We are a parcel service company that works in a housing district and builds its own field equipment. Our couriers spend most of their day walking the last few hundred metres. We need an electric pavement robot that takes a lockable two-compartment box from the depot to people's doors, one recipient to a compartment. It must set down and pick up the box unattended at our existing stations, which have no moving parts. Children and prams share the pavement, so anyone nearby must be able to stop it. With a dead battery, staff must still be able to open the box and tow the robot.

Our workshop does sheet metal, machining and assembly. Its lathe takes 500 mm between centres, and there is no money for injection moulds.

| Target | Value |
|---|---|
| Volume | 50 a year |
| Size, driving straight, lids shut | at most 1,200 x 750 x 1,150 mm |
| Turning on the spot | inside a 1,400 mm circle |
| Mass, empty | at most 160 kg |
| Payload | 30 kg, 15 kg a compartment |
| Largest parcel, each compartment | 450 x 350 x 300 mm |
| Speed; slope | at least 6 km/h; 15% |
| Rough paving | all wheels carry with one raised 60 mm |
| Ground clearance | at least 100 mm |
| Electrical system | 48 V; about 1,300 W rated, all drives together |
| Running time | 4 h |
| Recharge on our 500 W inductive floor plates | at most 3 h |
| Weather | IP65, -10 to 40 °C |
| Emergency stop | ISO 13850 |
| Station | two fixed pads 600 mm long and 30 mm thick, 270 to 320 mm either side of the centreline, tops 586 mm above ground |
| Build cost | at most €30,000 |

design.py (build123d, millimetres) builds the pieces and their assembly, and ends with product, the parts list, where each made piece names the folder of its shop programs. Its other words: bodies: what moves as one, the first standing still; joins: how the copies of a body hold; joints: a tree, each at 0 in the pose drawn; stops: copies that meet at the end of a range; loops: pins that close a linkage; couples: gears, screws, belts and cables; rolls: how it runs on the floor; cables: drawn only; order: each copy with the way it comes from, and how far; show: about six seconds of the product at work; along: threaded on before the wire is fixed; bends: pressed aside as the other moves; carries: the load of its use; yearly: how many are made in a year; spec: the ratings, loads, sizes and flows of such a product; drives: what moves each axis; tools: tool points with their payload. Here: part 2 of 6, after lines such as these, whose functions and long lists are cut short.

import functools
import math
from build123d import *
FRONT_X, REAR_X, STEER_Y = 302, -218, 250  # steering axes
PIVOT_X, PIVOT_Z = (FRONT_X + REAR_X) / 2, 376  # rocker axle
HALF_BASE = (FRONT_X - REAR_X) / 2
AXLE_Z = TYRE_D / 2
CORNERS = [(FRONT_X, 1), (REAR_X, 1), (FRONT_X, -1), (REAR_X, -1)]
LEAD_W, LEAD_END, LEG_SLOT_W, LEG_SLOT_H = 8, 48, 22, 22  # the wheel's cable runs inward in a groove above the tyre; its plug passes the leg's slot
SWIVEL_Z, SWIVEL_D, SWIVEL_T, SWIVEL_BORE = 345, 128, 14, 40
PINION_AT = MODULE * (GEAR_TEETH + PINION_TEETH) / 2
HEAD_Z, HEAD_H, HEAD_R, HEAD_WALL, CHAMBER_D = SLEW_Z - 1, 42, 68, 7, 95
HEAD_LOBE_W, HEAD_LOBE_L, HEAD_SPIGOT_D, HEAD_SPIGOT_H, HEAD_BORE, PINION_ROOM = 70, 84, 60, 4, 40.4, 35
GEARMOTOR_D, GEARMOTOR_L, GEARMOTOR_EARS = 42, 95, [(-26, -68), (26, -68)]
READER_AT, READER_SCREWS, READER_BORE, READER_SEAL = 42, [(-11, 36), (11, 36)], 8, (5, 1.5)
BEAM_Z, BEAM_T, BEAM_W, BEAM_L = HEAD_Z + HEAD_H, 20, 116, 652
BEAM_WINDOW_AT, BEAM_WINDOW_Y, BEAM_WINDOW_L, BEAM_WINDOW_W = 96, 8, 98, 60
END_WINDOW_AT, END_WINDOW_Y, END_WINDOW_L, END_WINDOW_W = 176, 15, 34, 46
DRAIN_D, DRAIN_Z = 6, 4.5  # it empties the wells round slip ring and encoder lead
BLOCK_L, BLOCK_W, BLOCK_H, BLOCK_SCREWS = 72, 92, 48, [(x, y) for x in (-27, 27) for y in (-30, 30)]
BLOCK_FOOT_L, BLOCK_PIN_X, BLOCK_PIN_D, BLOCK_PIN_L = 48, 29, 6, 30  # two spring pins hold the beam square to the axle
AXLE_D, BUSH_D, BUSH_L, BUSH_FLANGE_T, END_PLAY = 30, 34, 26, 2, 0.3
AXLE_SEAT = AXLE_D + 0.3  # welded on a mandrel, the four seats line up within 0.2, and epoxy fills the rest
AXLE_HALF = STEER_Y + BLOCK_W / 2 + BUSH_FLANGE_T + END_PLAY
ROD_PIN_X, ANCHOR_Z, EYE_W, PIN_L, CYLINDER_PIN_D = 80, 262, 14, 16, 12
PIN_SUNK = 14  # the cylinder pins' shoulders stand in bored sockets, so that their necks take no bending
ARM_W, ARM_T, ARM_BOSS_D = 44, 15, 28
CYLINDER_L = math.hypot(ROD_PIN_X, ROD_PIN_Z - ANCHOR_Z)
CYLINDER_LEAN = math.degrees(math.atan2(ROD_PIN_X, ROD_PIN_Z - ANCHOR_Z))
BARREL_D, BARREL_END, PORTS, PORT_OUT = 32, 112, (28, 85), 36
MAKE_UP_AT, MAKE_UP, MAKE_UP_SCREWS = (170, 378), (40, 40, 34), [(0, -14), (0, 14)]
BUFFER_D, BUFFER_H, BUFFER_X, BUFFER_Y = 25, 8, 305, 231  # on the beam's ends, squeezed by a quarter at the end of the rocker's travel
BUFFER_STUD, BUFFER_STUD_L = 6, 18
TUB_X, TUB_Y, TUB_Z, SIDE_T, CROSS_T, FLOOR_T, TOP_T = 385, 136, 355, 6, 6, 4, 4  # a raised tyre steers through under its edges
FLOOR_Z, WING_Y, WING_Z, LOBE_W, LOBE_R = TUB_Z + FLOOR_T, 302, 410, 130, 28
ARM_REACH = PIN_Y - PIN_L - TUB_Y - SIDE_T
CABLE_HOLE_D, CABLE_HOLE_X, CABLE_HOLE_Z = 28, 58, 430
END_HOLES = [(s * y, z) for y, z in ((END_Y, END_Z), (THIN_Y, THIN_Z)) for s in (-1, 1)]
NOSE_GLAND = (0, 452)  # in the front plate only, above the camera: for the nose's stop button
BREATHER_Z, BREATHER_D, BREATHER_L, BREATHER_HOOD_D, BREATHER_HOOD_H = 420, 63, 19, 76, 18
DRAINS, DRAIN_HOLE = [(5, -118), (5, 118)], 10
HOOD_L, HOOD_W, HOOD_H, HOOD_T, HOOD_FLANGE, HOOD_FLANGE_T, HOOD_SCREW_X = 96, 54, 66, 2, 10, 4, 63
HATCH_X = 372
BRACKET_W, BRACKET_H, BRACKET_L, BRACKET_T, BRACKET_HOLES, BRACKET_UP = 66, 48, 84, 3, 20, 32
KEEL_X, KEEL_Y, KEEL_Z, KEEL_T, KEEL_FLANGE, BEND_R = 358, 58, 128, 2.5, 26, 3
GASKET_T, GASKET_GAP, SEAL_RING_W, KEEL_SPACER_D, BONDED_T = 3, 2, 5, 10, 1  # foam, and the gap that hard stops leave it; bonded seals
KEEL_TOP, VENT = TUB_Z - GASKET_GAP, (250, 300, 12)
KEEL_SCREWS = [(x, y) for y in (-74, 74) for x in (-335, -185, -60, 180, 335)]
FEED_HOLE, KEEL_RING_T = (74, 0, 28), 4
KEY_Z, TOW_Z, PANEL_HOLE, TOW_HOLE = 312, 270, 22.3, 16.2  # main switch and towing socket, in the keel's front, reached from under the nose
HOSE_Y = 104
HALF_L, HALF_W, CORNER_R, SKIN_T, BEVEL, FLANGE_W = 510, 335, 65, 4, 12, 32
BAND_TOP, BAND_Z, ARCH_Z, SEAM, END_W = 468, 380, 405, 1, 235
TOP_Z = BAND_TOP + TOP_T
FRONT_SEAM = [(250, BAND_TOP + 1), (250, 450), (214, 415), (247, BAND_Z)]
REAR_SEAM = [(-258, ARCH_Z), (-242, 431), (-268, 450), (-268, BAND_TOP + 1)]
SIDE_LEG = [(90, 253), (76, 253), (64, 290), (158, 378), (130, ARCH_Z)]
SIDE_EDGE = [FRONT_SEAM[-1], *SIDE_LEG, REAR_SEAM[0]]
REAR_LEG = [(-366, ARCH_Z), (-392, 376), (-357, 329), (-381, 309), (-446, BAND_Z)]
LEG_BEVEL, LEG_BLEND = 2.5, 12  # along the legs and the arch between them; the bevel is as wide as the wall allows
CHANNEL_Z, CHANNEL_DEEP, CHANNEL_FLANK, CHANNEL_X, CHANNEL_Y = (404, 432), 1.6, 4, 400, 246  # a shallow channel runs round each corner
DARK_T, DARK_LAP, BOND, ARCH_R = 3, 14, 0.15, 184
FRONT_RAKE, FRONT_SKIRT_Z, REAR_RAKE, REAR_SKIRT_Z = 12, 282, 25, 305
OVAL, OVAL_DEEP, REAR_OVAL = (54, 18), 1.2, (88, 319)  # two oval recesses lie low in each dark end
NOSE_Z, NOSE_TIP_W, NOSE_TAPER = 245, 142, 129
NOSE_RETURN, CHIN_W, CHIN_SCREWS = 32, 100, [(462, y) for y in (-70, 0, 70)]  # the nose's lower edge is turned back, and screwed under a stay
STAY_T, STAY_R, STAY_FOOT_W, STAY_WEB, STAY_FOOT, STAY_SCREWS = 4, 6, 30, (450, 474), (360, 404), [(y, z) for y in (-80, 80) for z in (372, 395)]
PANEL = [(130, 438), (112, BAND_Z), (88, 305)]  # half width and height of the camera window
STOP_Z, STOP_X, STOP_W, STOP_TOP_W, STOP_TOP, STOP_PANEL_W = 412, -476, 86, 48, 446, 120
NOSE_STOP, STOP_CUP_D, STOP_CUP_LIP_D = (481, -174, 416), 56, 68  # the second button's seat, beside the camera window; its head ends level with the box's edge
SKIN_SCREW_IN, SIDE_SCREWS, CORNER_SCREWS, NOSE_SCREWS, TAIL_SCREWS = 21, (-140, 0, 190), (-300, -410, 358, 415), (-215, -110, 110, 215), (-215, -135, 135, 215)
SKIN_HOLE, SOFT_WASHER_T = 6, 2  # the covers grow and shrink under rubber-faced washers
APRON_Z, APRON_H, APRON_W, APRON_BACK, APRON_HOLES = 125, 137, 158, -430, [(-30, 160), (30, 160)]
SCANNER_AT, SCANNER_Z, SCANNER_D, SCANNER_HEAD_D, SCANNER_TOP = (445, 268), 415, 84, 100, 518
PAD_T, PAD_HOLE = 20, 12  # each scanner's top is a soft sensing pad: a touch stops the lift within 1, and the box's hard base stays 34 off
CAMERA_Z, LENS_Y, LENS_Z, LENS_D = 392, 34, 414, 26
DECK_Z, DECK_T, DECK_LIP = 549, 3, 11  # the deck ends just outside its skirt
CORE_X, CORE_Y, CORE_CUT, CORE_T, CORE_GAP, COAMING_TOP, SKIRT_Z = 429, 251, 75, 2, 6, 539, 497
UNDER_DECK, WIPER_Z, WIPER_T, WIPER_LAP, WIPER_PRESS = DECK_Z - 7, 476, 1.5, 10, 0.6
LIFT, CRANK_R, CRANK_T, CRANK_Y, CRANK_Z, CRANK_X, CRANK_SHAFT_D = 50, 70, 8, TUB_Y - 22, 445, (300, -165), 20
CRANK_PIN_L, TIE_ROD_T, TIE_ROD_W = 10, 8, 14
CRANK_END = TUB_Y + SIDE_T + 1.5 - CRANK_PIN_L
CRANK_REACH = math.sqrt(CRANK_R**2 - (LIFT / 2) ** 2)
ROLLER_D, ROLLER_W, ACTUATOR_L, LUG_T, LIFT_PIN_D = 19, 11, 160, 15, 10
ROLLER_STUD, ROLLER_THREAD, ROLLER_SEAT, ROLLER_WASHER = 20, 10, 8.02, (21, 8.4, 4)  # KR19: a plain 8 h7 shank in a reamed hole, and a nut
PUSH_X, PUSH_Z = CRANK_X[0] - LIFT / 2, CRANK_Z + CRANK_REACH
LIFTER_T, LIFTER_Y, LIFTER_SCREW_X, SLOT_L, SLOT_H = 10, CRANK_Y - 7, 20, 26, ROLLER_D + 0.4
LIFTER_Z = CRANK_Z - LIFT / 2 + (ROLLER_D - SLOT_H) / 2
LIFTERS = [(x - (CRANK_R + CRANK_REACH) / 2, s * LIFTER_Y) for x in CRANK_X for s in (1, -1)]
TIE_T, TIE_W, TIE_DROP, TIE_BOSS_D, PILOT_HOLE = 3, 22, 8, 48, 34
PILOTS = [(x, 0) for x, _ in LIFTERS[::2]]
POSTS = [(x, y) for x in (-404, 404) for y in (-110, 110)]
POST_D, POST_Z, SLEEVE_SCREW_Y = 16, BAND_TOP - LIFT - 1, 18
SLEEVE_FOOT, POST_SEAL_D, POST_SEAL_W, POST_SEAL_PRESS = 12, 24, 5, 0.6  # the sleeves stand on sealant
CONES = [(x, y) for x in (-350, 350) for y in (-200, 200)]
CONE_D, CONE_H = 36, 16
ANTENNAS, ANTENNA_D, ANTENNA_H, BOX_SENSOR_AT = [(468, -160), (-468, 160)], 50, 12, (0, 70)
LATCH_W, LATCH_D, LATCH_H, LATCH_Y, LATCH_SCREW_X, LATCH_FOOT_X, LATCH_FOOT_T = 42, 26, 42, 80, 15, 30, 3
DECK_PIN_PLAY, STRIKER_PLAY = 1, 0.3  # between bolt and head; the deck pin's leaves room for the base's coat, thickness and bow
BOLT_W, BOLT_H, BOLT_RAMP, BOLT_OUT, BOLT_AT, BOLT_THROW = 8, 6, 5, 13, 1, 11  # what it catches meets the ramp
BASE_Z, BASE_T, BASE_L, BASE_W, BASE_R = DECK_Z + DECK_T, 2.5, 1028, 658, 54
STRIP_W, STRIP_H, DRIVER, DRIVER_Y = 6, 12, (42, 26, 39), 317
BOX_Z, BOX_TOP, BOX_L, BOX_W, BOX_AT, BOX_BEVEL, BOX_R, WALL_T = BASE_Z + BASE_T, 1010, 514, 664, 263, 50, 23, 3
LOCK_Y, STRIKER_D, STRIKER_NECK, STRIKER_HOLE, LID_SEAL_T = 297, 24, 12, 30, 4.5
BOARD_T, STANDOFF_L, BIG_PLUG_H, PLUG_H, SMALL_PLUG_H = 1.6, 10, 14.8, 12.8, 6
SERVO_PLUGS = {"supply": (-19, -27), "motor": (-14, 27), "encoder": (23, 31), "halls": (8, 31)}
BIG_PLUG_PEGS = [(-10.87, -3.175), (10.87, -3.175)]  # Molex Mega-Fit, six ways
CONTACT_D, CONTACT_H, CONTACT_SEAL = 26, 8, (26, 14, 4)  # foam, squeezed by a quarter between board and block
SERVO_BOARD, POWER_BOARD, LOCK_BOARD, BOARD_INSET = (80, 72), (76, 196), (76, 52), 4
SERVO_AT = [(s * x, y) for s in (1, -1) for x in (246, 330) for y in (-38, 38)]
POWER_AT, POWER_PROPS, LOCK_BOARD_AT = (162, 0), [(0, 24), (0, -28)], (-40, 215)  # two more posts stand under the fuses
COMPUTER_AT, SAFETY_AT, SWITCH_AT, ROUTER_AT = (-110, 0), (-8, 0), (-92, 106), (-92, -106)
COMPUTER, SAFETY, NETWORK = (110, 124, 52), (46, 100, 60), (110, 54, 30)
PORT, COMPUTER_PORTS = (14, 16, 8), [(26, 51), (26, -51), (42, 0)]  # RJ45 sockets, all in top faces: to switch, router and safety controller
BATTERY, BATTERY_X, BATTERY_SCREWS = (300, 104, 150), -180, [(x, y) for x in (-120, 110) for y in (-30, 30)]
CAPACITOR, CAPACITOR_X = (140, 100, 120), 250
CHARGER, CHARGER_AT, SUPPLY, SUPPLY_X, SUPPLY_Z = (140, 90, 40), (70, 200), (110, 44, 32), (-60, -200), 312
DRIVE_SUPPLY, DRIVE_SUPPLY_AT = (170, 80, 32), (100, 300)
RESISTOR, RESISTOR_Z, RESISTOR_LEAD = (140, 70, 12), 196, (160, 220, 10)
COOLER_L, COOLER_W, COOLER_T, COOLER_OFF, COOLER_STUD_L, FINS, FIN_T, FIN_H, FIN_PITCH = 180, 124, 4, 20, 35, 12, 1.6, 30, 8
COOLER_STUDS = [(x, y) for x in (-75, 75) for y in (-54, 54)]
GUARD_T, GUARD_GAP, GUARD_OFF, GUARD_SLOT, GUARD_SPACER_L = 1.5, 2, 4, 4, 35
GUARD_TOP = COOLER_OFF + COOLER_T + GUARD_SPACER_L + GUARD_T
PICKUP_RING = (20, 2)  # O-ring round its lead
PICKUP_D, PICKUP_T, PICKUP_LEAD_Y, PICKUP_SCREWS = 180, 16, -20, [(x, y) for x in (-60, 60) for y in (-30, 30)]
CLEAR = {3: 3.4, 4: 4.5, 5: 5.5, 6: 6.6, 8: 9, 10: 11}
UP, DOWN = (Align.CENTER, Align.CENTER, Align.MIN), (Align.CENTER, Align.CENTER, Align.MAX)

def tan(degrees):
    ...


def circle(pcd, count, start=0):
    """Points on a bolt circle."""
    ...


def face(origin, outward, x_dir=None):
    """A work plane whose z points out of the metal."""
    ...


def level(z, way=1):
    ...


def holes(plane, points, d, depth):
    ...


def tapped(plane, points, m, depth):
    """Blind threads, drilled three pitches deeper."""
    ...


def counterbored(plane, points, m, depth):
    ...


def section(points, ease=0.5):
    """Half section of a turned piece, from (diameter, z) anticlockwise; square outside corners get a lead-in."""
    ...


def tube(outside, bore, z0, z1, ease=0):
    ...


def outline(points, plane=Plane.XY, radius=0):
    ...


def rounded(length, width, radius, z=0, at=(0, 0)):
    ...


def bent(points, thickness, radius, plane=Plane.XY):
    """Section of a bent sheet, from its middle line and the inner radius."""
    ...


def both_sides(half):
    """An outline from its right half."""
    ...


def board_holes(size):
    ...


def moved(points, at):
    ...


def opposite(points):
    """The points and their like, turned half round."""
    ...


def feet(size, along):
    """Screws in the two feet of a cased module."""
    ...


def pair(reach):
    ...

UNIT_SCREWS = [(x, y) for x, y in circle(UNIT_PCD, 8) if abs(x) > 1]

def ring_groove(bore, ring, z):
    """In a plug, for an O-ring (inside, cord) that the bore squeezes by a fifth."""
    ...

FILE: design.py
def make_slip_ring_rotor():
    """It plugs the swivel flange's bore, and its lead leaves sideways."""
    under = SWIVEL_Z - BEAM_Z - HEAD_SPIGOT_H
    with BuildPart() as rotor:
        revolve(section([(0, under + 1), (SWIVEL_BORE - 0.1, under + 1), (SWIVEL_BORE - 0.1, -39), (24, -39), (24, 10), (0, 10)]), Axis.Z)
        with Locations((0, -SWIVEL_BORE / 2, under)):
            Box(LEAD_W, SWIVEL_BORE / 2, LEAD_W, align=UP, mode=Mode.SUBTRACT)
    return rotor.part


def make_angle_ring():
    with BuildPart() as ring:
        revolve(tube(54, 44, 0, 2), Axis.Z)
    return ring.part


def make_angle_reader():
    """z = 0 is the roof of the gear chamber."""
    with BuildPart() as reader:
        extrude(rounded(14, 24, 2, 0, (0, 34)), amount=-4.7)
        extrude(rounded(28, 7, 3, 0, (0, READER_SCREWS[0][1])), amount=-2)
        with Locations((0, READER_AT)):
            Cylinder(READER_BORE / 2 - 0.1, HEAD_WALL + 4, align=UP)
            add(Solid.revolve(ring_groove(READER_BORE, READER_SEAL, HEAD_WALL / 2).face(), 360, Axis.Z), mode=Mode.SUBTRACT)
        holes(level(0), READER_SCREWS, CLEAR[3], 2)
    return reader.part


# ================================================================ Rockers
def beam_outline():
    with BuildSketch() as flat:
        SlotOverall(BEAM_L, BEAM_W)
        with Locations(*[(x, -PINION_AT) for x in (-HALF_BASE, HALF_BASE)]):
            Circle(GEARMOTOR_D / 2 + 1.5, mode=Mode.SUBTRACT)
        with Locations(*moved(pair(BEAM_WINDOW_AT), (0, BEAM_WINDOW_Y))):
            RectangleRounded(BEAM_WINDOW_L, BEAM_WINDOW_W, 14, mode=Mode.SUBTRACT)
        with Locations(*moved(pair(END_WINDOW_AT), (0, END_WINDOW_Y))):
            RectangleRounded(END_WINDOW_L, END_WINDOW_W, 10, mode=Mode.SUBTRACT)
    return flat.sketch


def make_rocker_beam():
    with BuildPart() as beam:
        extrude(beam_outline(), amount=BEAM_T)
        for x in (-HALF_BASE, HALF_BASE):
            holes(level(BEAM_T), [(x, 0)], HEAD_SPIGOT_D, BEAM_T)
            holes(level(BEAM_T), [(x, READER_AT)], 12, BEAM_T)
            counterbored(level(BEAM_T), moved(UNIT_SCREWS, (x, 0)), 6, BEAM_T)
        counterbored(level(BEAM_T), BLOCK_SCREWS, 8, BEAM_T)
        holes(level(BEAM_T), pair(BLOCK_PIN_X), BLOCK_PIN_D, BEAM_T)
        holes(level(BEAM_T), moved(pair(BUFFER_X), (0, BUFFER_Y - STEER_Y)), BUFFER_STUD, BEAM_T)
        inner = face((0, -BEAM_W / 2, BEAM_T / 2), (0, -1, 0))
        holes(inner, pair(ROD_PIN_X), CYLINDER_PIN_D, PIN_SUNK)
        holes(inner, pair(ROD_PIN_X), 10, (BEAM_W - BEAM_WINDOW_W) / 2 + BEAM_WINDOW_Y)  # tapped through to the windows
        holes(face((0, BEAM_W / 2, DRAIN_Z), (0, 1, 0)), pair(HALF_BASE), DRAIN_D, (BEAM_W - HEAD_SPIGOT_D) / 2 + 1)
    return beam.part


def make_pivot_block():
    with BuildPart() as block:
        Box(BLOCK_L, BLOCK_W, BLOCK_H / 2, align=UP)
        Box(BLOCK_FOOT_L, BLOCK_W, BLOCK_H / 2, align=DOWN)
        holes(face((0, BLOCK_W / 2, 0), (0, 1, 0)), [(0, 0)], BUSH_D, BLOCK_W)
        tapped(level(BLOCK_H / 2), BLOCK_SCREWS, 8, 17)
        holes(level(BLOCK_H / 2), pair(BLOCK_PIN_X), BLOCK_PIN_D, BLOCK_H / 2)
    return block.part


def make_rocker_axle():
    with BuildPart() as axle:
        revolve(tube(AXLE_D, 0, -AXLE_HALF, AXLE_HALF, 0.5), Axis.Z)
        for way in (-1, 1):
            tapped(level(way * AXLE_HALF, way), [(0, 0)], 10, 20)
    return axle.part


def make_axle_spacer():
    with BuildPart() as spacer:
        revolve(tube(42, AXLE_D + 0.3, 0, STEER_Y - BLOCK_W / 2 - BUSH_FLANGE_T - TUB_Y - SIDE_T - ARM_T - END_PLAY, 0.5), Axis.Z)
    return spacer.part


def make_axle_cap():
    with BuildPart() as cap:
        revolve(tube(44, CLEAR[10], 0, 5, 0.5), Axis.Z)
    return cap.part


def make_anchor_arm():
    """It leads the cylinder's push from the anchor pin, at the origin, back to the rocker axle."""
    rise = PIVOT_Z - ANCHOR_Z
    with BuildPart() as arm:
        with BuildSketch():
            SlotCenterPoint((0, rise / 2), (0, rise), ARM_W)
        extrude(amount=ARM_T)
        Cylinder(ARM_BOSS_D / 2, ARM_REACH, align=UP)
        holes(level(ARM_T), [(0, rise)], AXLE_SEAT, ARM_T)
        holes(level(ARM_REACH), [(0, 0)], CYLINDER_PIN_D, PIN_SUNK)
        holes(level(ARM_REACH), [(0, 0)], 10, ARM_REACH)
    return arm.part


def eye(z, neck, pin):
    """A rod end for a pin along y, with a neck along z."""
    with Locations(face((0, 0, z), (0, 1, 0))):
        Cylinder(pin + 1, EYE_W)
    with Locations((0, 0, z + neck / 2)):
        Cylinder(6, abs(neck))
    holes(face((0, EYE_W / 2, z), (0, 1, 0)), [(0, 0)], pin + 0.1, EYE_W)


def make_cylinder_barrel():
    with BuildPart() as barrel:
        revolve(section([(0, 17), (BARREL_D, 17), (BARREL_D, BARREL_END), (12.1, BARREL_END), (12.1, 90), (25, 90), (25, 26), (0, 26)]), Axis.Z)
        eye(0, 18, CYLINDER_PIN_D)
        with Locations(*[face((BARREL_D / 2 - 3, 0, z), (1, 0, 0)) for z in PORTS]):
            Cylinder(6, PORT_OUT + 9 - BARREL_D / 2, align=UP)  # G1/8 banjo fittings with bleed screws
    return barrel.part


def make_cylinder_rod():
    with BuildPart() as rod:
        revolve(section([(0, 50), (24.9, 50), (24.9, 64), (12, 64), (12, CYLINDER_L - 14), (0, CYLINDER_L - 14)], 0), Axis.Z)
        eye(CYLINDER_L, -15, CYLINDER_PIN_D)
    return rod.part


def make_make_up():
    """A block with a stiff spring accumulator, always open to its oil circuit, and a seat valve through which that is filled and levelled."""
    with BuildPart() as unit:
        extrude(rounded(*MAKE_UP[:2], 3), amount=MAKE_UP[2])
        with Locations(face((MAKE_UP[0] / 2, 0, MAKE_UP[2] / 2), (1, 0, 0))):
            Cylinder(16, 58, align=UP)
        fillet(unit.edges().group_by(Axis.X)[-1], 10)
        holes(level(MAKE_UP[2]), MAKE_UP_SCREWS, CLEAR[5], MAKE_UP[2])
    return unit.part


def make_buffer():
    with BuildPart() as buffer:
        Cylinder(BUFFER_D / 2, BUFFER_H, align=UP)
        Cylinder(BUFFER_STUD / 2, BUFFER_STUD_L, align=DOWN)
    return buffer.part


# ================================================================ Frame
def make_side_plate():
    """Flat: x as the vehicle's, y is the height. It leaves half of the floor's edge open for the weld."""
    low = TUB_Z + FLOOR_T / 2
    with BuildPart() as plate:
        with BuildSketch() as flat:
            add(outline([(-TUB_X, low), (PIVOT_X - LOBE_W / 2, low), (PIVOT_X - LOBE_R, ANCHOR_Z - LOBE_R), (PIVOT_X + LOBE_R, ANCHOR_Z - LOBE_R),
                         (PIVOT_X + LOBE_W / 2, low), (TUB_X, low), (TUB_X, BAND_TOP), (-TUB_X, BAND_TOP)]))
            fillet(flat.vertices().filter_by(lambda v: abs(v.X) < TUB_X - 1), 20)
        extrude(amount=SIDE_T)
        holes(level(SIDE_T), [(PIVOT_X, PIVOT_Z)], AXLE_SEAT, SIDE_T)
        holes(level(SIDE_T), [(x, CRANK_Z) for x in CRANK_X], 12, SIDE_T)
        holes(level(SIDE_T), moved(pair(CABLE_HOLE_X), (PIVOT_X, CABLE_HOLE_Z)), CABLE_HOLE_D, SIDE_T)
        holes(level(SIDE_T), [(PIVOT_X, ANCHOR_Z)], CLEAR[10], SIDE_T)  # a bolt holds the anchor arm here while it is welded
        holes(level(SIDE_T), moved(MAKE_UP_SCREWS, MAKE_UP_AT), 5, SIDE_T)
    return plate.part


def cross_plate(points, d, *shelves):
    """Flat: x is the vehicle's y, y is the height."""
    with BuildPart() as plate:
        extrude(outline(both_sides([(TUB_Y + SIDE_T + 6, TUB_Z), (WING_Y - 80, WING_Z), (WING_Y, WING_Z), (WING_Y, BAND_TOP)]), radius=2), amount=CROSS_T)
        for y, z in shelves:
            holes(level(CROSS_T), moved(pair(BRACKET_HOLES), (y, z + BRACKET_UP - BRACKET_T)), 5, CROSS_T)
        holes(level(CROSS_T), END_HOLES, 12, CROSS_T)  # M12 x 1.5
        holes(level(CROSS_T), points, d, CROSS_T)
    return plate.part


def make_front_plate():
    with BuildPart() as plate:
        add(cross_plate(STAY_SCREWS, 5, (SCANNER_AT[1], SCANNER_Z), (0, CAMERA_Z)))
        holes(level(CROSS_T), [NOSE_GLAND], 12, CROSS_T)  # M12 x 1.5
    return plate.part


def make_rear_plate():
    return cross_plate([(0, BREATHER_Z)], BREATHER_D + 0.5, (SCANNER_AT[1], SCANNER_Z))


def hose_x(port):
    """Where the hose leaves a cylinder's port, and at what height."""
    lean = math.radians(CYLINDER_LEAN)
    return PIVOT_X + port * math.sin(lean) + PORT_OUT * math.cos(lean), ANCHOR_Z + port * math.cos(lean) - PORT_OUT * math.sin(lean)


SERVO_POSTS = [p for at in SERVO_AT for p in moved(board_holes(SERVO_BOARD), at)]
POWER_POSTS = moved(board_holes(POWER_BOARD) + POWER_PROPS, POWER_AT)
MODULE_SCREWS = [*moved(feet(COMPUTER, 0), COMPUTER_AT), *moved(feet(SAFETY, 1), SAFETY_AT), *moved(feet(NETWORK, 0), SWITCH_AT), *moved(feet(NETWORK, 0), ROUTER_AT)]
SKIN_Y, SKIN_X = HALF_W - SKIN_SCREW_IN, HALF_L - SKIN_SCREW_IN
SKIN_SCREWS = [*[(x, s * SKIN_Y) for row in (SIDE_SCREWS, CORNER_SCREWS) for s in (1, -1) for x in row], *[(SKIN_X, y) for y in NOSE_SCREWS], *[(-SKIN_X, y) for y in TAIL_SCREWS]]
BUFFERS = [(PIVOT_X + x, y) for y in (BUFFER_Y, -BUFFER_Y) for x in (BUFFER_X, -BUFFER_X)]
HOODS = [(x, s * (STEER_Y - PINION_AT)) for x, s in CORNERS]
HOOD_SCREWS = [p for hood in HOODS for p in moved(pair(HOOD_SCREW_X), hood)]
HOSE_HOLES = [(hose_x(port)[0], y) for port in PORTS for y in (-HOSE_Y, HOSE_Y)]
SLEEVE_SCREWS = [(x, y + s * SLEEVE_SCREW_Y) for x, y in POSTS for s in (-1, 1)]
PAD_EDGE, PAD_LEAD = (moved(circle(d, 1, 225), SCANNER_AT)[0] for d in (SCANNER_HEAD_D, SCANNER_HEAD_D + 20))  # in the scanner's blind quarter


def make_floor():
    with BuildPart() as floor:
        Box(2 * TUB_X, 2 * TUB_Y, FLOOR_T, align=UP)
        holes(level(FLOOR_T), SERVO_POSTS + POWER_POSTS, 4.2, FLOOR_T)  # clinch standoffs
        holes(level(FLOOR_T), KEEL_SCREWS, 6.4, FLOOR_T)  # clinch nuts
        holes(level(FLOOR_T), MODULE_SCREWS, 4, FLOOR_T)
        holes(level(FLOOR_T), [FEED_HOLE[:2]], FEED_HOLE[2], FLOOR_T)
        holes(level(FLOOR_T), HOSE_HOLES, 14, FLOOR_T)
        holes(level(FLOOR_T), DRAINS, DRAIN_HOLE, FLOOR_T)
    return floor.part


def make_top_plate():
    with BuildPart() as plate:
        with BuildSketch():
            RectangleRounded(2 * (HALF_L - BEVEL), 2 * (HALF_W - BEVEL), CORNER_R - BEVEL)
            RectangleRounded(2 * HATCH_X, 2 * TUB_Y, 6, mode=Mode.SUBTRACT)
            with Locations(*HOODS):
                RectangleRounded(HOOD_L, HOOD_W, HOOD_W / 2 - 1, mode=Mode.SUBTRACT)  # the steering motors swing through
        extrude(amount=TOP_T)
        holes(level(TOP_T), opposite([SCANNER_AT]), SCANNER_D + 2, TOP_T)
        holes(level(TOP_T), POSTS, POST_D + 2, TOP_T)
        holes(level(TOP_T), ANTENNAS, 12.2, TOP_T)
        holes(level(TOP_T), opposite([PAD_LEAD]), PAD_HOLE, TOP_T)
        holes(level(TOP_T), SLEEVE_SCREWS + SKIN_SCREWS + HOOD_SCREWS, 4, TOP_T)
    return plate.part


def core_path(out):
    """One half of the black wall under the deck; its corner is cut back for a scanner."""
    x, y, cut = CORE_X + out, CORE_Y + out, CORE_CUT + out * (2 - math.sqrt(2))
    return [(-x, y - 50), (-x, y), (x - cut, y), (x, y - cut), (x, 50.2 - y)]


def core_wall(out, height):
    with BuildPart() as wall:
        extrude(bent(core_path(out), CORE_T, 4), amount=height, dir=(0, 0, 1))
    return wall.part


def make_coaming():
    return core_wall(0, COAMING_TOP - TOP_Z)


def core_outline(out, radius):
    return outline(opposite(core_path(out)[1:4]), radius=radius)


def make_deck_seal():
    """A soft edge under the skirt. Its lip stays on the coaming over the whole stroke, so that no slot opens for water or a finger."""
    skirt = CORE_GAP - CORE_T / 2
    with BuildPart() as seal:
        extrude(core_outline(skirt, 4), amount=SKIRT_Z + WIPER_LAP - WIPER_Z)
        extrude(core_outline(CORE_T / 2 - WIPER_PRESS, 4 + CORE_T - WIPER_PRESS), amount=2, mode=Mode.SUBTRACT)
        extrude(Pos(0, 0, 2) * core_outline(skirt - WIPER_T, 4 - WIPER_T), amount=LIFT, mode=Mode.SUBTRACT)
    return seal.part


def hood_outline(out, z=0):
    return rounded(HOOD_L + 2 * out, HOOD_W + 2 * out, HOOD_W / 2 - 1 + out, z)


def make_motor_hood():
    with BuildPart() as hood:
        extrude(hood_outline(HOOD_T), amount=HOOD_H)
        with BuildSketch():
            add(hood_outline(HOOD_FLANGE))
            SlotCenterToCenter(2 * HOOD_SCREW_X, 16)
        extrude(amount=HOOD_FLANGE_T)
        extrude(hood_outline(0), amount=HOOD_H - HOOD_T, mode=Mode.SUBTRACT)
        extrude(hood_outline(SEAL_RING_W + 1), amount=GASKET_GAP, mode=Mode.SUBTRACT)  # the gasket's rebate
        holes(level(HOOD_FLANGE_T), pair(HOOD_SCREW_X), CLEAR[4], HOOD_FLANGE_T)
    return hood.part


def make_hood_gasket():
    with BuildPart() as gasket:
        extrude(hood_outline(SEAL_RING_W + 0.5), amount=GASKET_T)
        extrude(hood_outline(0.5), amount=GASKET_T, mode=Mode.SUBTRACT)
    return gasket.part


def make_breather():
    """Its hood is open below."""
    with BuildPart() as breather:
        revolve(section([(0, -BREATHER_L), (BREATHER_D, -BREATHER_L), (BREATHER_D, 0), (BREATHER_HOOD_D, 0), (BREATHER_HOOD_D, BREATHER_HOOD_H), (0, BREATHER_HOOD_H)], 1), Axis.Z)
        with Locations((0, 0, BREATHER_HOOD_H / 2)):
            Box(BREATHER_HOOD_D, BREATHER_D - 3, BREATHER_HOOD_H - 4, align=(Align.MAX, Align.CENTER, Align.CENTER), mode=Mode.SUBTRACT)
    return breather.part


def make_sensor_bracket():
    """z = 0 is the shelf's top, x = 0 the cross plate's face."""
    with BuildPart() as bracket:
        half = BRACKET_T / 2
        extrude(bent([(half, BRACKET_H - BRACKET_T), (half, -half), (BRACKET_L, -half)], BRACKET_T, 4, Plane.XZ), amount=BRACKET_W / 2, both=True)
        holes(face((BRACKET_T, 0, BRACKET_UP - BRACKET_T), (1, 0, 0)), pair(BRACKET_HOLES), CLEAR[5], BRACKET_T)
        holes(face((SCANNER_AT[0] - TUB_X - CROSS_T, 0, 0), (0, 0, 1), (0, 1, 0)), pair(BRACKET_HOLES), CLEAR[5], BRACKET_T)
    return bracket.part


# ================================================================ Energy module
KEEL_IN, KEEL_FLOOR_Z, KEEL_WALL_TOP = KEEL_Y - KEEL_T, KEEL_Z + KEEL_T, KEEL_TOP - KEEL_RING_T
CHARGER_SCREWS = moved(pair(CHARGER[0] / 2 - 15), CHARGER_AT)
RIGHT_WALL = [(DRIVE_SUPPLY, DRIVE_SUPPLY_AT), *[(SUPPLY, (x, SUPPLY_Z)) for x in SUPPLY_X]]
SUPPLY_SCREWS = [p for size, place in RIGHT_WALL for p in moved(pair(size[0] / 2 - 15), place)]
KEEL_FLOOR_SCREWS = [*moved(BATTERY_SCREWS, (BATTERY_X, 0)), *moved(pair(CAPACITOR[0] / 2 - 15), (CAPACITOR_X, 0))]


def keel_side(screws, vents=()):
    """Flat: x as the vehicle's, y is the height."""
    with BuildPart() as wall:
        with BuildSketch() as flat:
            add(outline(both_sides([(KEEL_X, KEEL_Z), (KEEL_X, KEEL_WALL_TOP)])))
            fillet(flat.vertices().group_by(Axis.Y)[0], BEND_R + KEEL_T)
        extrude(amount=KEEL_T)
        holes(level(KEEL_T), screws, CLEAR[5], KEEL_T)
        holes(level(KEEL_T), moved(COOLER_STUDS, (PIVOT_X, RESISTOR_Z)), 5, KEEL_T)  # clinch studs
        for x, z, d in [RESISTOR_LEAD, *vents]:
            holes(level(KEEL_T), [(x, z)], d, KEEL_T)
    return wall.part


def make_left_keel_side():
    return keel_side(CHARGER_SCREWS, [VENT])


def make_right_keel_side():
    return keel_side(SUPPLY_SCREWS)


def make_keel_floor():
    half = KEEL_T / 2
    with BuildPart() as floor:
        path = both_sides([(KEEL_X - half, KEEL_Z + half), (KEEL_X - half, KEEL_WALL_TOP)])
        extrude(bent(path[2:] + path[:2], KEEL_T, BEND_R, Plane.XZ), amount=KEEL_IN, both=True)
        holes(level(KEEL_FLOOR_Z), KEEL_FLOOR_SCREWS + moved(PICKUP_SCREWS, (PIVOT_X, 0)), CLEAR[5], KEEL_T)
        holes(level(KEEL_FLOOR_Z), [(PIVOT_X, PICKUP_LEAD_Y)], 14, KEEL_T)
        holes(face((KEEL_T - KEEL_X, 0, 0), (1, 0, 0)), APRON_HOLES, 5, KEEL_T)  # clinch studs
        for z, d in ((KEY_Z, PANEL_HOLE), (TOW_Z, TOW_HOLE)):
            holes(face((KEEL_X, 0, z), (1, 0, 0)), [(0, 0)], d, KEEL_T)
    return floor.part


def keel_ring(thickness, hole):
    with BuildPart() as ring:
        with BuildSketch():
            RectangleRounded(2 * (KEEL_X + KEEL_FLANGE - 6), 2 * (KEEL_Y + KEEL_FLANGE), 20)
            RectangleRounded(2 * (KEEL_X - KEEL_T), 2 * KEEL_IN, 2, mode=Mode.SUBTRACT)
        extrude(amount=thickness)
        holes(level(thickness), KEEL_SCREWS, hole, thickness)
    return ring.part


def make_keel_flange():
    return keel_ring(KEEL_RING_T, CLEAR[5])


def make_keel_gasket():
    return keel_ring(GASKET_T, KEEL_SPACER_D)


def cased(size, screws=(), along=None, fins=0, ports=()):
    """A bought module: tapped M5 in its base, or with two feet."""
    with BuildPart() as case:
        extrude(rounded(size[0], size[1], 4), amount=size[2])
        chamfer(case.edges().group_by(Axis.Z)[-1], 1.5)
        if fins:
            with Locations((-size[0] / 6, 0, size[2])), GridLocations(1, 9, 1, fins):
                Box(size[0] / 2, 4, 10, mode=Mode.SUBTRACT)
        for port in ports:
            extrude(rounded(*PORT[:2], 1, size[2], port), amount=-PORT[2], mode=Mode.SUBTRACT)
        if along is not None:
            extrude(rounded(*((size[0] + 28, 24) if along == 0 else (24, size[1] + 28)), 5), amount=4)
            holes(level(4), feet(size, along), CLEAR[4], 4)
        if screws:
            holes(level(0, -1), screws, 5, 10)
    return case.part


def cooler_section():
    with BuildSketch(Plane.YZ) as comb:
        Rectangle(COOLER_W, COOLER_T, align=(Align.CENTER, Align.MIN))
        with GridLocations(FIN_PITCH, 1, FINS, 1):
            RectangleRounded(FIN_T, COOLER_T + FIN_H, 0.5, align=(Align.CENTER, Align.MIN))
    return comb.sketch


def make_heat_sink():
    """The resistor is screwed to its back, on heat paste."""
    with BuildPart() as sink:
        extrude(cooler_section(), amount=COOLER_L / 2, both=True)
        holes(level(COOLER_T), COOLER_STUDS, CLEAR[5], COOLER_T)
        holes(level(COOLER_T), feet(RESISTOR, 0), 4, COOLER_T)
    return sink.part


def resistor_guard(side):
    """Folded, with welded corners. It is open to the keel, and notched for the resistor's lead."""
    length, width = COOLER_L + 2 * (GUARD_GAP + GUARD_T), COOLER_W + 2 * (GUARD_GAP + GUARD_T)
    middle = COOLER_OFF + COOLER_T + FIN_H / 2
    with BuildPart() as guard:
        for inset, mode in ((0, Mode.ADD), (GUARD_T, Mode.SUBTRACT)):
            with BuildPart(mode=mode) as body:
                extrude(rounded(length - 2 * inset, width - 2 * inset, BEND_R - inset, GUARD_OFF), amount=GUARD_TOP - inset - GUARD_OFF)
                fillet(body.edges().group_by(Axis.Z)[-1], BEND_R - 0.5 - inset)
        with BuildSketch(Plane.XY.offset(GUARD_TOP)):
            with GridLocations(46, 2 * GUARD_SLOT, 3, 13):
                SlotOverall(40, GUARD_SLOT)
        extrude(amount=-2 * GUARD_T, mode=Mode.SUBTRACT)
        with BuildSketch(Plane.XZ):
            with Locations((0, middle)), GridLocations(56, 2 * GUARD_SLOT, 3, 4):
                SlotOverall(48, GUARD_SLOT)
        extrude(amount=width, both=True, mode=Mode.SUBTRACT)
        with BuildSketch(Plane.YZ):
            with Locations((0, middle)), GridLocations(GUARD_SLOT + 3, 1, 17, 1):
                SlotOverall(FIN_H + 2, GUARD_SLOT, rotation=90)
        extrude(amount=length, both=True, mode=Mode.SUBTRACT)
        holes(level(GUARD_TOP), COOLER_STUDS, CLEAR[5], GUARD_T)
        with Locations((length / 2, side * (RESISTOR_Z - RESISTOR_LEAD[1]), GUARD_OFF)):
            Box(4 * GUARD_T, 6, COOLER_OFF - GUARD_OFF, align=UP, mode=Mode.SUBTRACT)
    return guard.part


def make_left_resistor_guard():
    return resistor_guard(1)


def make_right_resistor_guard():
    return resistor_guard(-1)


def make_pickup():
    with BuildPart() as pickup:
        Cylinder(PICKUP_D / 2, PICKUP_T, align=DOWN)
        chamfer(pickup.edges().sort_by(Axis.Z)[0], 6)
        holes(level(0), PICKUP_SCREWS, 5, 10)
        with BuildSketch(), Locations((0, PICKUP_LEAD_Y)):
            Circle(PICKUP_RING[0] / 2 + 1.2 * PICKUP_RING[1])
            Circle(PICKUP_RING[0] / 2 - 0.2 * PICKUP_RING[1], mode=Mode.SUBTRACT)
        extrude(amount=-0.75 * PICKUP_RING[1], mode=Mode.SUBTRACT)
    return pickup.part


def bare_board(size, props=(), big_plugs=()):
    """big_plugs: (x, y, degrees) of the sockets that stand on pegs."""
    with BuildPart() as board:
        extrude(rounded(*size, 3), amount=BOARD_T)
        holes(level(BOARD_T), [*board_holes(size), *props], 3.2, BOARD_T)
        for x, y, turn in big_plugs:
            holes(Pos(x, y, BOARD_T) * Rot(0, 0, turn), BIG_PLUG_PEGS, 3, BOARD_T)
    return board.part


def make_servo_board():
    return bare_board(SERVO_BOARD, (), [(*SERVO_PLUGS["motor"], 180)])


def make_power_board():
    return bare_board(POWER_BOARD, POWER_PROPS)


def make_lock_board():
    return bare_board(LOCK_BOARD)


def make_scanner():
    neck, top = TOP_Z - SCANNER_Z + 3, SCANNER_TOP - SCANNER_Z
    with BuildPart() as scanner:
        revolve(section([(0, 0), (SCANNER_D, 0), (SCANNER_D, neck), (SCANNER_D + 6, neck), (SCANNER_D + 6, neck + 8), (SCANNER_D - 2, neck + 8),
                         (SCANNER_HEAD_D - 2, top - 6), (SCANNER_HEAD_D, top - 6), (SCANNER_HEAD_D, top), (0, top)], 1), Axis.Z)
        holes(level(0, -1), [(0, -BRACKET_HOLES), (0, BRACKET_HOLES)], 5, 10)
    return scanner.part


def make_sensing_pad():
    with BuildPart() as pad:
        Cylinder(SCANNER_HEAD_D / 2, PAD_T, align=UP)
        fillet(pad.edges().sort_by(Axis.Z)[-1], 3)
    return pad.part


def make_camera():
    """Colour and thermal camera in one case; the lens barrels end in the window."""
    with BuildPart() as camera:
        with Locations((5, 0, 0)):
            add(cased((64, 116, 44)))
        with Locations(*[face((30, y, LENS_Z - CAMERA_Z), (1, 0, 0)) for y in (-LENS_Y, LENS_Y)]):
            Cylinder(LENS_D / 2 - 1, HALF_L - SKIN_T - SCANNER_AT[0] - 30, align=UP)
        holes(level(0, -1), [(0, -BRACKET_HOLES), (0, BRACKET_HOLES)], 5, 10)
    return camera.part


def make_stop_body():
    with BuildPart() as body:
        revolve(section([(0, -47), (22, -47), (22, 0), (29.5, 0), (29.5, 11), (14, 11), (14, 20), (0, 20)]), Axis.Z)
    return body.part


def make_stop_head():
    with BuildPart() as head:
        revolve(section([(0, 20), (40, 20), (40, 32), (30, 39), (0, 39)]), Axis.Z)
    return head.part


def make_panel_nut(outside=29, thread=22, height=6):
    with BuildPart() as nut:
        revolve(tube(outside, thread, -height, 0), Axis.Z)
    return nut.part


def make_key_switch():
    """With its key drawn."""
    with BuildPart() as switch:
        revolve(section([(0, -45), (22, -45), (22, 0), (30, 0), (30, 9), (19, 9), (19, 8), (0, 8)]), Axis.Z)
        with Locations((0, 0, 8)):
            Box(2, 9, 16, align=DOWN, mode=Mode.SUBTRACT)
    return switch.part


def make_tow_socket():
    with BuildPart() as shell:
        revolve(section([(0, -15), (16, -15), (16, 0), (20, 0), (20, 4), (12, 4), (12, -5), (8.4, -5), (8.4, 3), (0, 3)]), Axis.Z)
    return shell.part


def make_push_button():
    with BuildPart() as button:
        revolve(section([(0, -24), (22, -24), (22, 0), (34, 0), (32, 3), (20, 3), (20, 1.5), (0, 1.5)], 0), Axis.Z)
    return button.part

# ================================================================ Lift and deck
def make_crank():
    """Flat bell crank: one arm carries the roller, the other the tie rod or the actuator."""
    arms = [(-CRANK_REACH, -LIFT / 2), (-LIFT / 2, CRANK_REACH)]
    with BuildPart() as crank:
        with BuildSketch() as flat:
            for end in arms:
                SlotCenterPoint((end[0] / 2, end[1] / 2), end, 24)
            Circle(19)
            fillet([v for v in flat.vertices() if abs(math.hypot(v.X, v.Y) - 19) < 0.01 and abs(v.Y) > 0.1], 1.5)
        extrude(amount=CRANK_T)
        holes(level(CRANK_T), [(0, 0)], CRANK_SHAFT_D + 0.3, CRANK_T)
        holes(level(CRANK_T), arms[:1], ROLLER_SEAT, CRANK_T)
        holes(level(CRANK_T), arms[1:], 8, CRANK_T)
    return crank.part


def make_crank_shaft():
    with BuildPart() as shaft:
        Cylinder(CRANK_SHAFT_D / 2, 2 * CRANK_END)
        for way in (-1, 1):
            tapped(level(way * CRANK_END, way), [(0, 0)], 8, 16)
    return shaft.part


def make_tie_rod():
    span = CRANK_X[0] - CRANK_X[1]
    with BuildPart() as rod:
        with BuildSketch():
            Rectangle(span, TIE_ROD_W)
            with Locations(*pair(span / 2)):
                Circle(12)
        extrude(amount=TIE_ROD_T)
        holes(level(TIE_ROD_T), pair(span / 2), 10.5, TIE_ROD_T)
    return rod.part


def make_actuator_lug():
    foot = TOP_Z - PUSH_Z
    with BuildPart() as lug:
        with BuildSketch() as flat:
            Polygon((-42, foot), (12, foot), (12, 12), (-10, 12), align=None)
            fillet(flat.vertices().group_by(Axis.Y)[-1], 10)
        extrude(amount=LUG_T)
        holes(level(LUG_T), [(0, 0)], 8, LUG_T)
    return lug.part


def make_actuator_case():
    with BuildPart() as case:
        revolve(section([(0, 16), (33, 16), (33, ACTUATOR_L - 26), (12.2, ACTUATOR_L - 26), (12.2, 50), (0, 50)]), Axis.Z)
        with BuildSketch(Plane.XY.offset(16)):
            with Locations((0, -21)):
                SlotCenterToCenter(42, 33, rotation=90)
        extrude(amount=26)
        with Locations((0, -40, 42)):
            Cylinder(19, 58, align=UP)
        eye(0, 17, LIFT_PIN_D)
    return case.part


def make_actuator_rod():
    with BuildPart() as rod:
        with Locations((0, 0, 51)):
            Cylinder(6, ACTUATOR_L - 65, align=UP)
        eye(ACTUATOR_L, -15, LIFT_PIN_D)
    return rod.part


def make_cam_follower():
    with BuildPart() as follower:
        revolve(section([(0, -ROLLER_STUD), (8, -ROLLER_STUD), (8, 0), (13, 0), (13, 0.6), (ROLLER_D, 0.6), (ROLLER_D, 0.6 + ROLLER_W), (0, 0.6 + ROLLER_W)], 0.3), Axis.Z)
        socket(0.6 + ROLLER_W, 4, 5)
    return follower.part


DECK_PINS = opposite([(BOX_AT, LATCH_Y)])
LIFTER_SCREWS = [p for lifter in LIFTERS for p in moved(pair(LIFTER_SCREW_X), lifter)]
CONTACTS = opposite(moved([LOCK_BOARD_AT], (BOX_AT, 0)))


def make_deck():
    with BuildPart() as deck:
        extrude(core_outline(DECK_LIP, 10), amount=DECK_T)
        holes(level(DECK_T), POSTS, CLEAR[8], DECK_T)
        holes(level(DECK_T), CONES + PILOTS + DECK_PINS + LIFTER_SCREWS, CLEAR[6], DECK_T)
        holes(level(DECK_T), [BOX_SENSOR_AT], 12.2, DECK_T)
        holes(level(DECK_T), CONTACTS, CONTACT_D + 0.2, DECK_T)
    return deck.part


def make_deck_skirt():
    return core_wall(CORE_GAP, DECK_Z - SKIRT_Z)


def make_lifter():
    """Hangs under the deck. A crank's roller runs in its slot, and so pushes the deck up and pulls it down."""
    top, wall = DECK_Z - LIFTER_Z, 8
    with BuildPart() as lifter:
        with BuildSketch():
            add(outline(both_sides([(SLOT_L / 2 + wall, -SLOT_H / 2 - wall), (LIFTER_SCREW_X + wall, top)]), radius=2))
            SlotOverall(SLOT_L, SLOT_H, mode=Mode.SUBTRACT)
            add(outline(both_sides([(SLOT_L / 2 + 2, SLOT_H / 2 + 14), (LIFTER_SCREW_X - 1, top - 26)]), radius=8), mode=Mode.SUBTRACT)
            with Locations((0, top)):
                Rectangle(TIE_W + 0.4, 2 * TIE_DROP, mode=Mode.SUBTRACT)
        extrude(amount=LIFTER_T)
        tapped(face((0, top, LIFTER_T / 2), (0, 1, 0)), pair(LIFTER_SCREW_X), 5, 15)
        tapped(face((0, top - TIE_DROP, LIFTER_T / 2), (0, 1, 0)), [(0, 0)], 5, 11)
    return lifter.part


def make_lifter_tie():
    """It makes one cradle of the four lifters, which stands upright on the rollers by itself. Two cones under the deck find its hole and slot, and line up the screws."""
    (front, _), (rear, _) = PILOTS
    with BuildPart() as tie:
        with BuildSketch():
            with Locations(((front + rear) / 2, 0)):
                Rectangle(front - rear, TIE_W)
            with Locations(*PILOTS):
                RectangleRounded(TIE_W, 2 * LIFTER_Y + 16, 3)
                Circle(TIE_BOSS_D / 2)
                Circle(PILOT_HOLE / 2, mode=Mode.SUBTRACT)
            with Locations(PILOTS[1]):
                SlotOverall(PILOT_HOLE + 2, PILOT_HOLE, mode=Mode.SUBTRACT)
        extrude(amount=TIE_T)
        holes(level(TIE_T), LIFTERS, CLEAR[5], TIE_T)
    return tie.part


def make_guide_post():
    with BuildPart() as post:
        revolve(section([(0, 0), (POST_D, 0), (POST_D, DECK_Z - POST_Z), (0, DECK_Z - POST_Z)], 1), Axis.Z)
        tapped(level(0, -1), [(0, 0)], 8, 16)
        tapped(level(DECK_Z - POST_Z), [(0, 0)], 8, 16)
    return post.part


def make_guide_sleeve():
    bore, seat = POST_D + 0.5, POST_SEAL_W + 2
    with BuildPart() as sleeve:
        revolve(section([(POST_SEAL_D, 0), (46, 0), (46, SLEEVE_FOOT), (27, SLEEVE_FOOT), (27, DECK_Z - TOP_Z), (bore, DECK_Z - TOP_Z), (bore, seat), (POST_SEAL_D, seat)]), Axis.Z)
        holes(level(SLEEVE_FOOT), [(0, -SLEEVE_SCREW_Y), (0, SLEEVE_SCREW_Y)], CLEAR[4], SLEEVE_FOOT)
    return sleeve.part


def make_cone():
    with BuildPart() as cone:
        revolve(section([(6, 0), (CONE_D, 0), (CONE_D, BASE_T + 1), (CONE_D - 20, CONE_H), (6, CONE_H)], 0), Axis.Z)
    return cone.part


def mushroom(reach, play, thread, depth):
    """A pin that stands on z = 0 and passes a wall of thickness reach. Its cone pushes a bolt back, and the bolt springs in behind it."""
    catch = reach + BOLT_AT + BOLT_H + play
    with BuildPart() as pin:
        revolve(section([(0, 0), (STRIKER_NECK, 0), (STRIKER_NECK, catch), (STRIKER_D, catch), (STRIKER_D, catch + 2), (STRIKER_D - 14, catch + 7), (0, catch + 7)], 0.3), Axis.Z)
        tapped(level(0, -1), [(0, 0)], thread, depth)
    return pin.part


def make_deck_pin():
    return mushroom(BASE_T, DECK_PIN_PLAY, 6, 11)


def make_antenna():
    with BuildPart() as puck:
        revolve(section([(0, -12), (12, -12), (12, 0), (ANTENNA_D, 0), (ANTENNA_D - 6, ANTENNA_H), (0, ANTENNA_H)]), Axis.Z)
    return puck.part


def make_box_sensor():
    """Its face lies just under the deck's top."""
    with BuildPart() as sensor:
        revolve(section([(0, -14), (20, -14), (20, 0), (12, 0), (12, DECK_T - 0.5), (0, DECK_T - 0.5)]), Axis.Z)
    return sensor.part


def make_light_strip():
    with BuildPart() as strip:
        extrude(rounded(BASE_L + 2 * STRIP_W, BASE_W + 2 * STRIP_W, BASE_R + STRIP_W), amount=STRIP_H)
        extrude(rounded(BASE_L + BOND, BASE_W + BOND, BASE_R, STRIP_H - BASE_T), amount=BASE_T, mode=Mode.SUBTRACT)
        extrude(rounded(BASE_L - 12, BASE_W - 12, BASE_R - 6), amount=STRIP_H, mode=Mode.SUBTRACT)
    return strip.part


def make_latch_case(flanged=False):
    """Motor bolt: it stands on z = 0 and shoots toward -y."""
    with BuildPart() as case:
        extrude(rounded(LATCH_W, LATCH_D, 4), amount=LATCH_H)
        chamfer(case.edges().group_by(Axis.Z)[-1], 3)
        if flanged:
            extrude(rounded(2 * LATCH_FOOT_X + 14, LATCH_D - 6, 4), amount=LATCH_FOOT_T)
            holes(level(LATCH_FOOT_T), pair(LATCH_FOOT_X), CLEAR[5], LATCH_FOOT_T)
        else:
            holes(level(0, -1), pair(LATCH_SCREW_X), 4, 8)
        with Locations((0, -3, BOLT_AT - 0.1)):
            Box(BOLT_W + 0.2, LATCH_D, BOLT_H + 0.2, align=UP, mode=Mode.SUBTRACT)
    return case.part


def make_latch_bolt():
    tip = -LATCH_D / 2 - BOLT_OUT
    with BuildPart() as bolt:
        extrude(outline([(tip, BOLT_AT + BOLT_RAMP), (tip + BOLT_RAMP, BOLT_AT), (-2, BOLT_AT), (-2, BOLT_AT + BOLT_H), (tip, BOLT_AT + BOLT_H)], Plane.YZ), amount=BOLT_W / 2, both=True)
    return bolt.part


def make_contact_block():
    with BuildPart() as block:
        revolve(section([(0, -8), (CONTACT_D + 6, -8), (CONTACT_D + 6, 0), (CONTACT_D, 0), (CONTACT_D, CONTACT_H), (0, CONTACT_H)]), Axis.Z)
        with Locations((0, 0, CONTACT_H)), GridLocations(6, 6, 2, 2):
            Cylinder(1, STANDOFF_L - 2 + DECK_T - CONTACT_H, align=UP)
    return block.part


# ================================================================ Surround and fairings
def plan(inset, z, front=0.0, rear=0.0):
    """The chassis seen from above, drawn in by inset, and further at its front and rear."""
    return rounded(2 * (HALF_L - inset) - front - rear, 2 * (HALF_W - inset), CORNER_R - inset, z, ((rear - front) / 2, 0))


@functools.cache
def surround():
    """The pale skin as a whole, with its bevel and top flange."""
    with BuildPart() as skin:
        for inset, mode in ((0, Mode.ADD), (SKIN_T, Mode.SUBTRACT)):
            with BuildPart(mode=mode) as body:
                extrude(plan(inset, NOSE_Z), amount=BAND_TOP - inset - NOSE_Z)
                chamfer(body.edges().group_by(Axis.Z)[-1], BEVEL - inset * (2 - math.sqrt(2)))
        extrude(plan(FLANGE_W, BAND_Z), amount=BAND_TOP, mode=Mode.SUBTRACT)
    return skin.part


def corner_channel(end):
    low, high = CHANNEL_Z
    with BuildPart() as channel:
        extrude(outline([(end * x, z) for x, z in ((CHANNEL_X + 20, low), (HALF_L + 1, low), (HALF_L + 1, high), (CHANNEL_X, high))], Plane.XZ.offset(-CHANNEL_Y)), amount=-HALF_W)
        loft([plan(-CHANNEL_DEEP, low - CHANNEL_FLANK + 1), plan(CHANNEL_DEEP, low + CHANNEL_FLANK + 1), plan(CHANNEL_DEEP, high - CHANNEL_FLANK - 1), plan(-CHANNEL_DEEP, high + CHANNEL_FLANK - 1)], ruled=True, mode=Mode.SUBTRACT)
    return channel.part


def leg_edges(part, chain):
    """The edges of the skin's flat side that run along the points."""
    line = Wire.make_polygon([(x, HALF_W, z) for x, z in chain], close=False)
    return [e for e in part.edges() if all(abs((e @ t).Y - HALF_W) < 0.01 and line.distance_to(e @ t) < LEG_BLEND / 2 for t in (0, 0.5, 1))]


def surround_corner(end, side, profile):
    with BuildPart() as corner:
        add(surround())
        extrude(outline(profile, Plane.XZ.offset(-END_W - SEAM)), amount=-HALF_W, mode=Mode.INTERSECT)
        add(corner_channel(end), mode=Mode.SUBTRACT)
        if end < 0:
            chamfer(leg_edges(corner.part, [(REAR_SEAM[0][0] - SEAM, ARCH_Z), *REAR_LEG[:4]]), LEG_BEVEL)
        holes(level(BAND_TOP), [(end * SCANNER_AT[0], SCANNER_AT[1])], SCANNER_D + 4, SKIN_T)
        holes(level(BAND_TOP), [(x, SKIN_Y) for x in CORNER_SCREWS if x * end > 0], SKIN_HOLE, SKIN_T)
    return corner.part if side > 0 else mirror(corner.part, Plane.XZ)


def front_corner(side):
    return surround_corner(1, side, [*moved(FRONT_SEAM, (SEAM, 0)), (HALF_L + 1, BAND_Z), (HALF_L + 1, BAND_TOP + 1)])


def rear_corner(side):
    return surround_corner(-1, side, [*moved(REAR_SEAM[::-1], (-SEAM, 0)), *REAR_LEG, (-HALF_L - 1, BAND_Z), (-HALF_L - 1, BAND_TOP + 1)])


def make_front_left_corner():
    return front_corner(1)


def make_front_right_corner():
    return front_corner(-1)


def make_rear_left_corner():
    return rear_corner(1)


def make_rear_right_corner():
    return rear_corner(-1)


def band(out, lower):
    """Middle line of the bent surround pieces, as (distance out, height): flange, bevel, face, then the points of lower."""
    half = SKIN_T / 2
    cut = BEVEL - half * (2 - math.sqrt(2))
    return [(out - FLANGE_W, BAND_TOP - half), (out - half - cut, BAND_TOP - half), (out - half, BAND_TOP - half - cut), *[(out - half - back, z) for back, z in lower]]


def side_profile():
    with BuildSketch(Plane.XZ) as profile:
        add(Plane.XZ.to_local_coords(outline([*FRONT_SEAM, *SIDE_LEG, *REAR_SEAM], Plane.XZ)))
        fillet([v for v in profile.vertices() if any(math.dist((v.X, v.Y), p) < 0.01 for p in SIDE_LEG[3:])], LEG_BLEND)
    return profile.sketch


def surround_side(side, bevel=LEG_BEVEL):
    with BuildPart() as piece:
        extrude(bent(band(HALF_W, [(0, NOSE_Z)]), SKIN_T, SKIN_T, Plane.YZ), amount=HALF_L, both=True)
        extrude(side_profile(), amount=-HALF_W - 1, mode=Mode.INTERSECT)
        holes(level(BAND_TOP), [(x, SKIN_Y) for x in SIDE_SCREWS], SKIN_HOLE, SKIN_T)
        if bevel:
            chamfer(leg_edges(piece.part, SIDE_EDGE), bevel)
    return piece.part if side > 0 else mirror(piece.part, Plane.XZ)


def make_left_side():
    return surround_side(1)


def make_right_side():
    return surround_side(-1)


def nose_plane():
    """The raked outer face of the nose: x across, y up the slope from the crease."""
    return Plane((HALF_L, 0, BAND_Z - SKIN_T / 2 * tan(FRONT_RAKE / 2)), (0, 1, 0), (1, 0, -tan(FRONT_RAKE)))


def make_nose():
    low = NOSE_Z + SKIN_T / 2
    back = (BAND_Z - low) * tan(FRONT_RAKE)
    with BuildPart() as nose:
        extrude(bent(band(HALF_L, [(0, BAND_Z), (back, low), (back + NOSE_RETURN, low)]), SKIN_T, SKIN_T, Plane.XZ), amount=END_W, both=True)
        for s in (-1, 1):
            flank = [(END_W + 1, -3), (END_W, -3), (NOSE_TIP_W, -NOSE_TAPER), (CHIN_W, -NOSE_TAPER), (CHIN_W, -NOSE_TAPER - NOSE_RETURN), (END_W + 1, -NOSE_TAPER - NOSE_RETURN)]
            extrude(outline([(s * y, z) for y, z in flank], nose_plane()), amount=-2 * NOSE_RETURN, mode=Mode.SUBTRACT)
        extrude(outline(both_sides([(PANEL[1][0], BAND_Z - 4), (PANEL[1][0], BAND_Z + 4), PANEL[0]]), Plane.YZ.offset(HALF_L + 1)), amount=-10, mode=Mode.SUBTRACT)
        extrude(outline(both_sides([(PANEL[2][0], PANEL[2][1] - BAND_Z), (PANEL[1][0], -4), (PANEL[1][0], -1)]), nose_plane().offset(1)), amount=-10, mode=Mode.SUBTRACT)
        holes(level(BAND_TOP), [(SKIN_X, y) for y in NOSE_SCREWS], SKIN_HOLE, SKIN_T)
        holes(level(NOSE_Z + SKIN_T), CHIN_SCREWS, SKIN_HOLE, SKIN_T)
        holes(face((HALF_L, 0, 0), (1, 0, 0)), [NOSE_STOP[1:]], STOP_CUP_D, SKIN_T)
    return nose.part


def stay_channel(plane):
    """A U as wide as the chin, that opens along the plane's y."""
    with BuildSketch(plane) as channel:
        with Locations((0, HALF_L / 2)):
            RectangleRounded(2 * CHIN_W, HALF_L, STAY_R + STAY_T)
            RectangleRounded(2 * (CHIN_W - STAY_T), HALF_L - 2 * STAY_T, STAY_R, mode=Mode.SUBTRACT)
    return channel.sketch


def make_nose_stay():
    """A web behind the nose's lower edge, and two cheeks that lead a push on it up to their feet on the front plate."""
    wall, low = TUB_X + CROSS_T, NOSE_Z + SKIN_T
    (back, front), (foot, top), heel = STAY_WEB, STAY_FOOT, wall + 20
    with BuildPart() as stay:
        extrude(stay_channel(Plane.YZ.shift_origin((0, 0, low))), amount=HALF_L)
        cheek = [(back, low), (front, low), (front, low + 45), (heel + 10, top), (heel, top), (heel, foot), (back, low + 25)]
        extrude(outline(cheek, Plane.XZ), amount=END_W, both=True, mode=Mode.INTERSECT)
        with BuildPart():
            extrude(stay_channel(Plane((wall, 0, foot), (0, -1, 0), (0, 0, 1))), amount=top - foot)
            split(bisect_by=Plane.YZ.offset(heel), keep=Keep.BOTTOM)
            Box(2 * HALF_L, 2 * (CHIN_W - STAY_FOOT_W), top, align=UP, mode=Mode.SUBTRACT)
        holes(face((wall + STAY_T, 0, 0), (1, 0, 0)), STAY_SCREWS, CLEAR[5], STAY_T)
        holes(level(low + STAY_T), CHIN_SCREWS, 4, STAY_T)
    return stay.part


def make_camera_window():
    mid, lap = HALF_L - SKIN_T - BOND - DARK_T / 2, 8
    crease, low = BAND_Z + (SKIN_T / 2 + BOND + DARK_T / 2) * tan(FRONT_RAKE / 2), PANEL[2][1] - lap
    with BuildPart() as window:
        extrude(bent([(mid, PANEL[0][1] + lap), (mid, crease), (mid - (crease - low) * tan(FRONT_RAKE), low)], DARK_T, 12, Plane.XZ), amount=PANEL[0][0] + lap, both=True)
        holes(face((HALF_L, 0, LENS_Z), (1, 0, 0)), pair(LENS_Y), LENS_D, 10)
    return window.part


def make_tail():
    with BuildPart() as tail:
        extrude(bent([(-x, z) for x, z in band(HALF_L, [(0, BAND_Z)])], SKIN_T, SKIN_T, Plane.XZ), amount=END_W, both=True)
        extrude(outline(both_sides([(STOP_W, BAND_Z), (STOP_TOP_W, STOP_TOP)]), Plane.YZ.offset(-HALF_L)), amount=SKIN_T, mode=Mode.SUBTRACT)
        holes(level(BAND_TOP), [(-SKIN_X, y) for y in TAIL_SCREWS], SKIN_HOLE, SKIN_T)
    return tail.part


@functools.cache
def underbody(outside=SKIN_T + BOND, wall=DARK_T):
    """The dark skin as a whole: it laps behind the surround and is raked in at both ends."""
    with BuildPart() as skin:
        for inset, mode in ((outside, Mode.ADD), (outside + wall, Mode.SUBTRACT)):
            drop = BAND_Z - NOSE_Z
            with BuildPart(mode=mode):
                extrude(plan(inset, BAND_Z), amount=STOP_TOP + 4 - BAND_Z)
                loft([plan(inset, NOSE_Z, drop * tan(FRONT_RAKE), drop * tan(REAR_RAKE)), plan(inset, BAND_Z)], ruled=True)
    return skin.part


def ovals(end, rake, points):
    for y, z in points:
        with BuildSketch(Plane((end * (HALF_L - SKIN_T - BOND - (BAND_Z - z) * tan(rake)), y, z), (0, 1, 0), (end, 0, -tan(rake))).offset(1)) as oval:
            SlotOverall(*OVAL)
        extrude(oval.sketch, amount=-1 - OVAL_DEEP, mode=Mode.SUBTRACT)


def wheel_arch(plane, amount):
    with BuildSketch(plane) as arch:
        with Locations((FRONT_X, AXLE_Z)):
            Circle(ARCH_R)
    extrude(arch.sketch, amount=amount, mode=Mode.SUBTRACT)
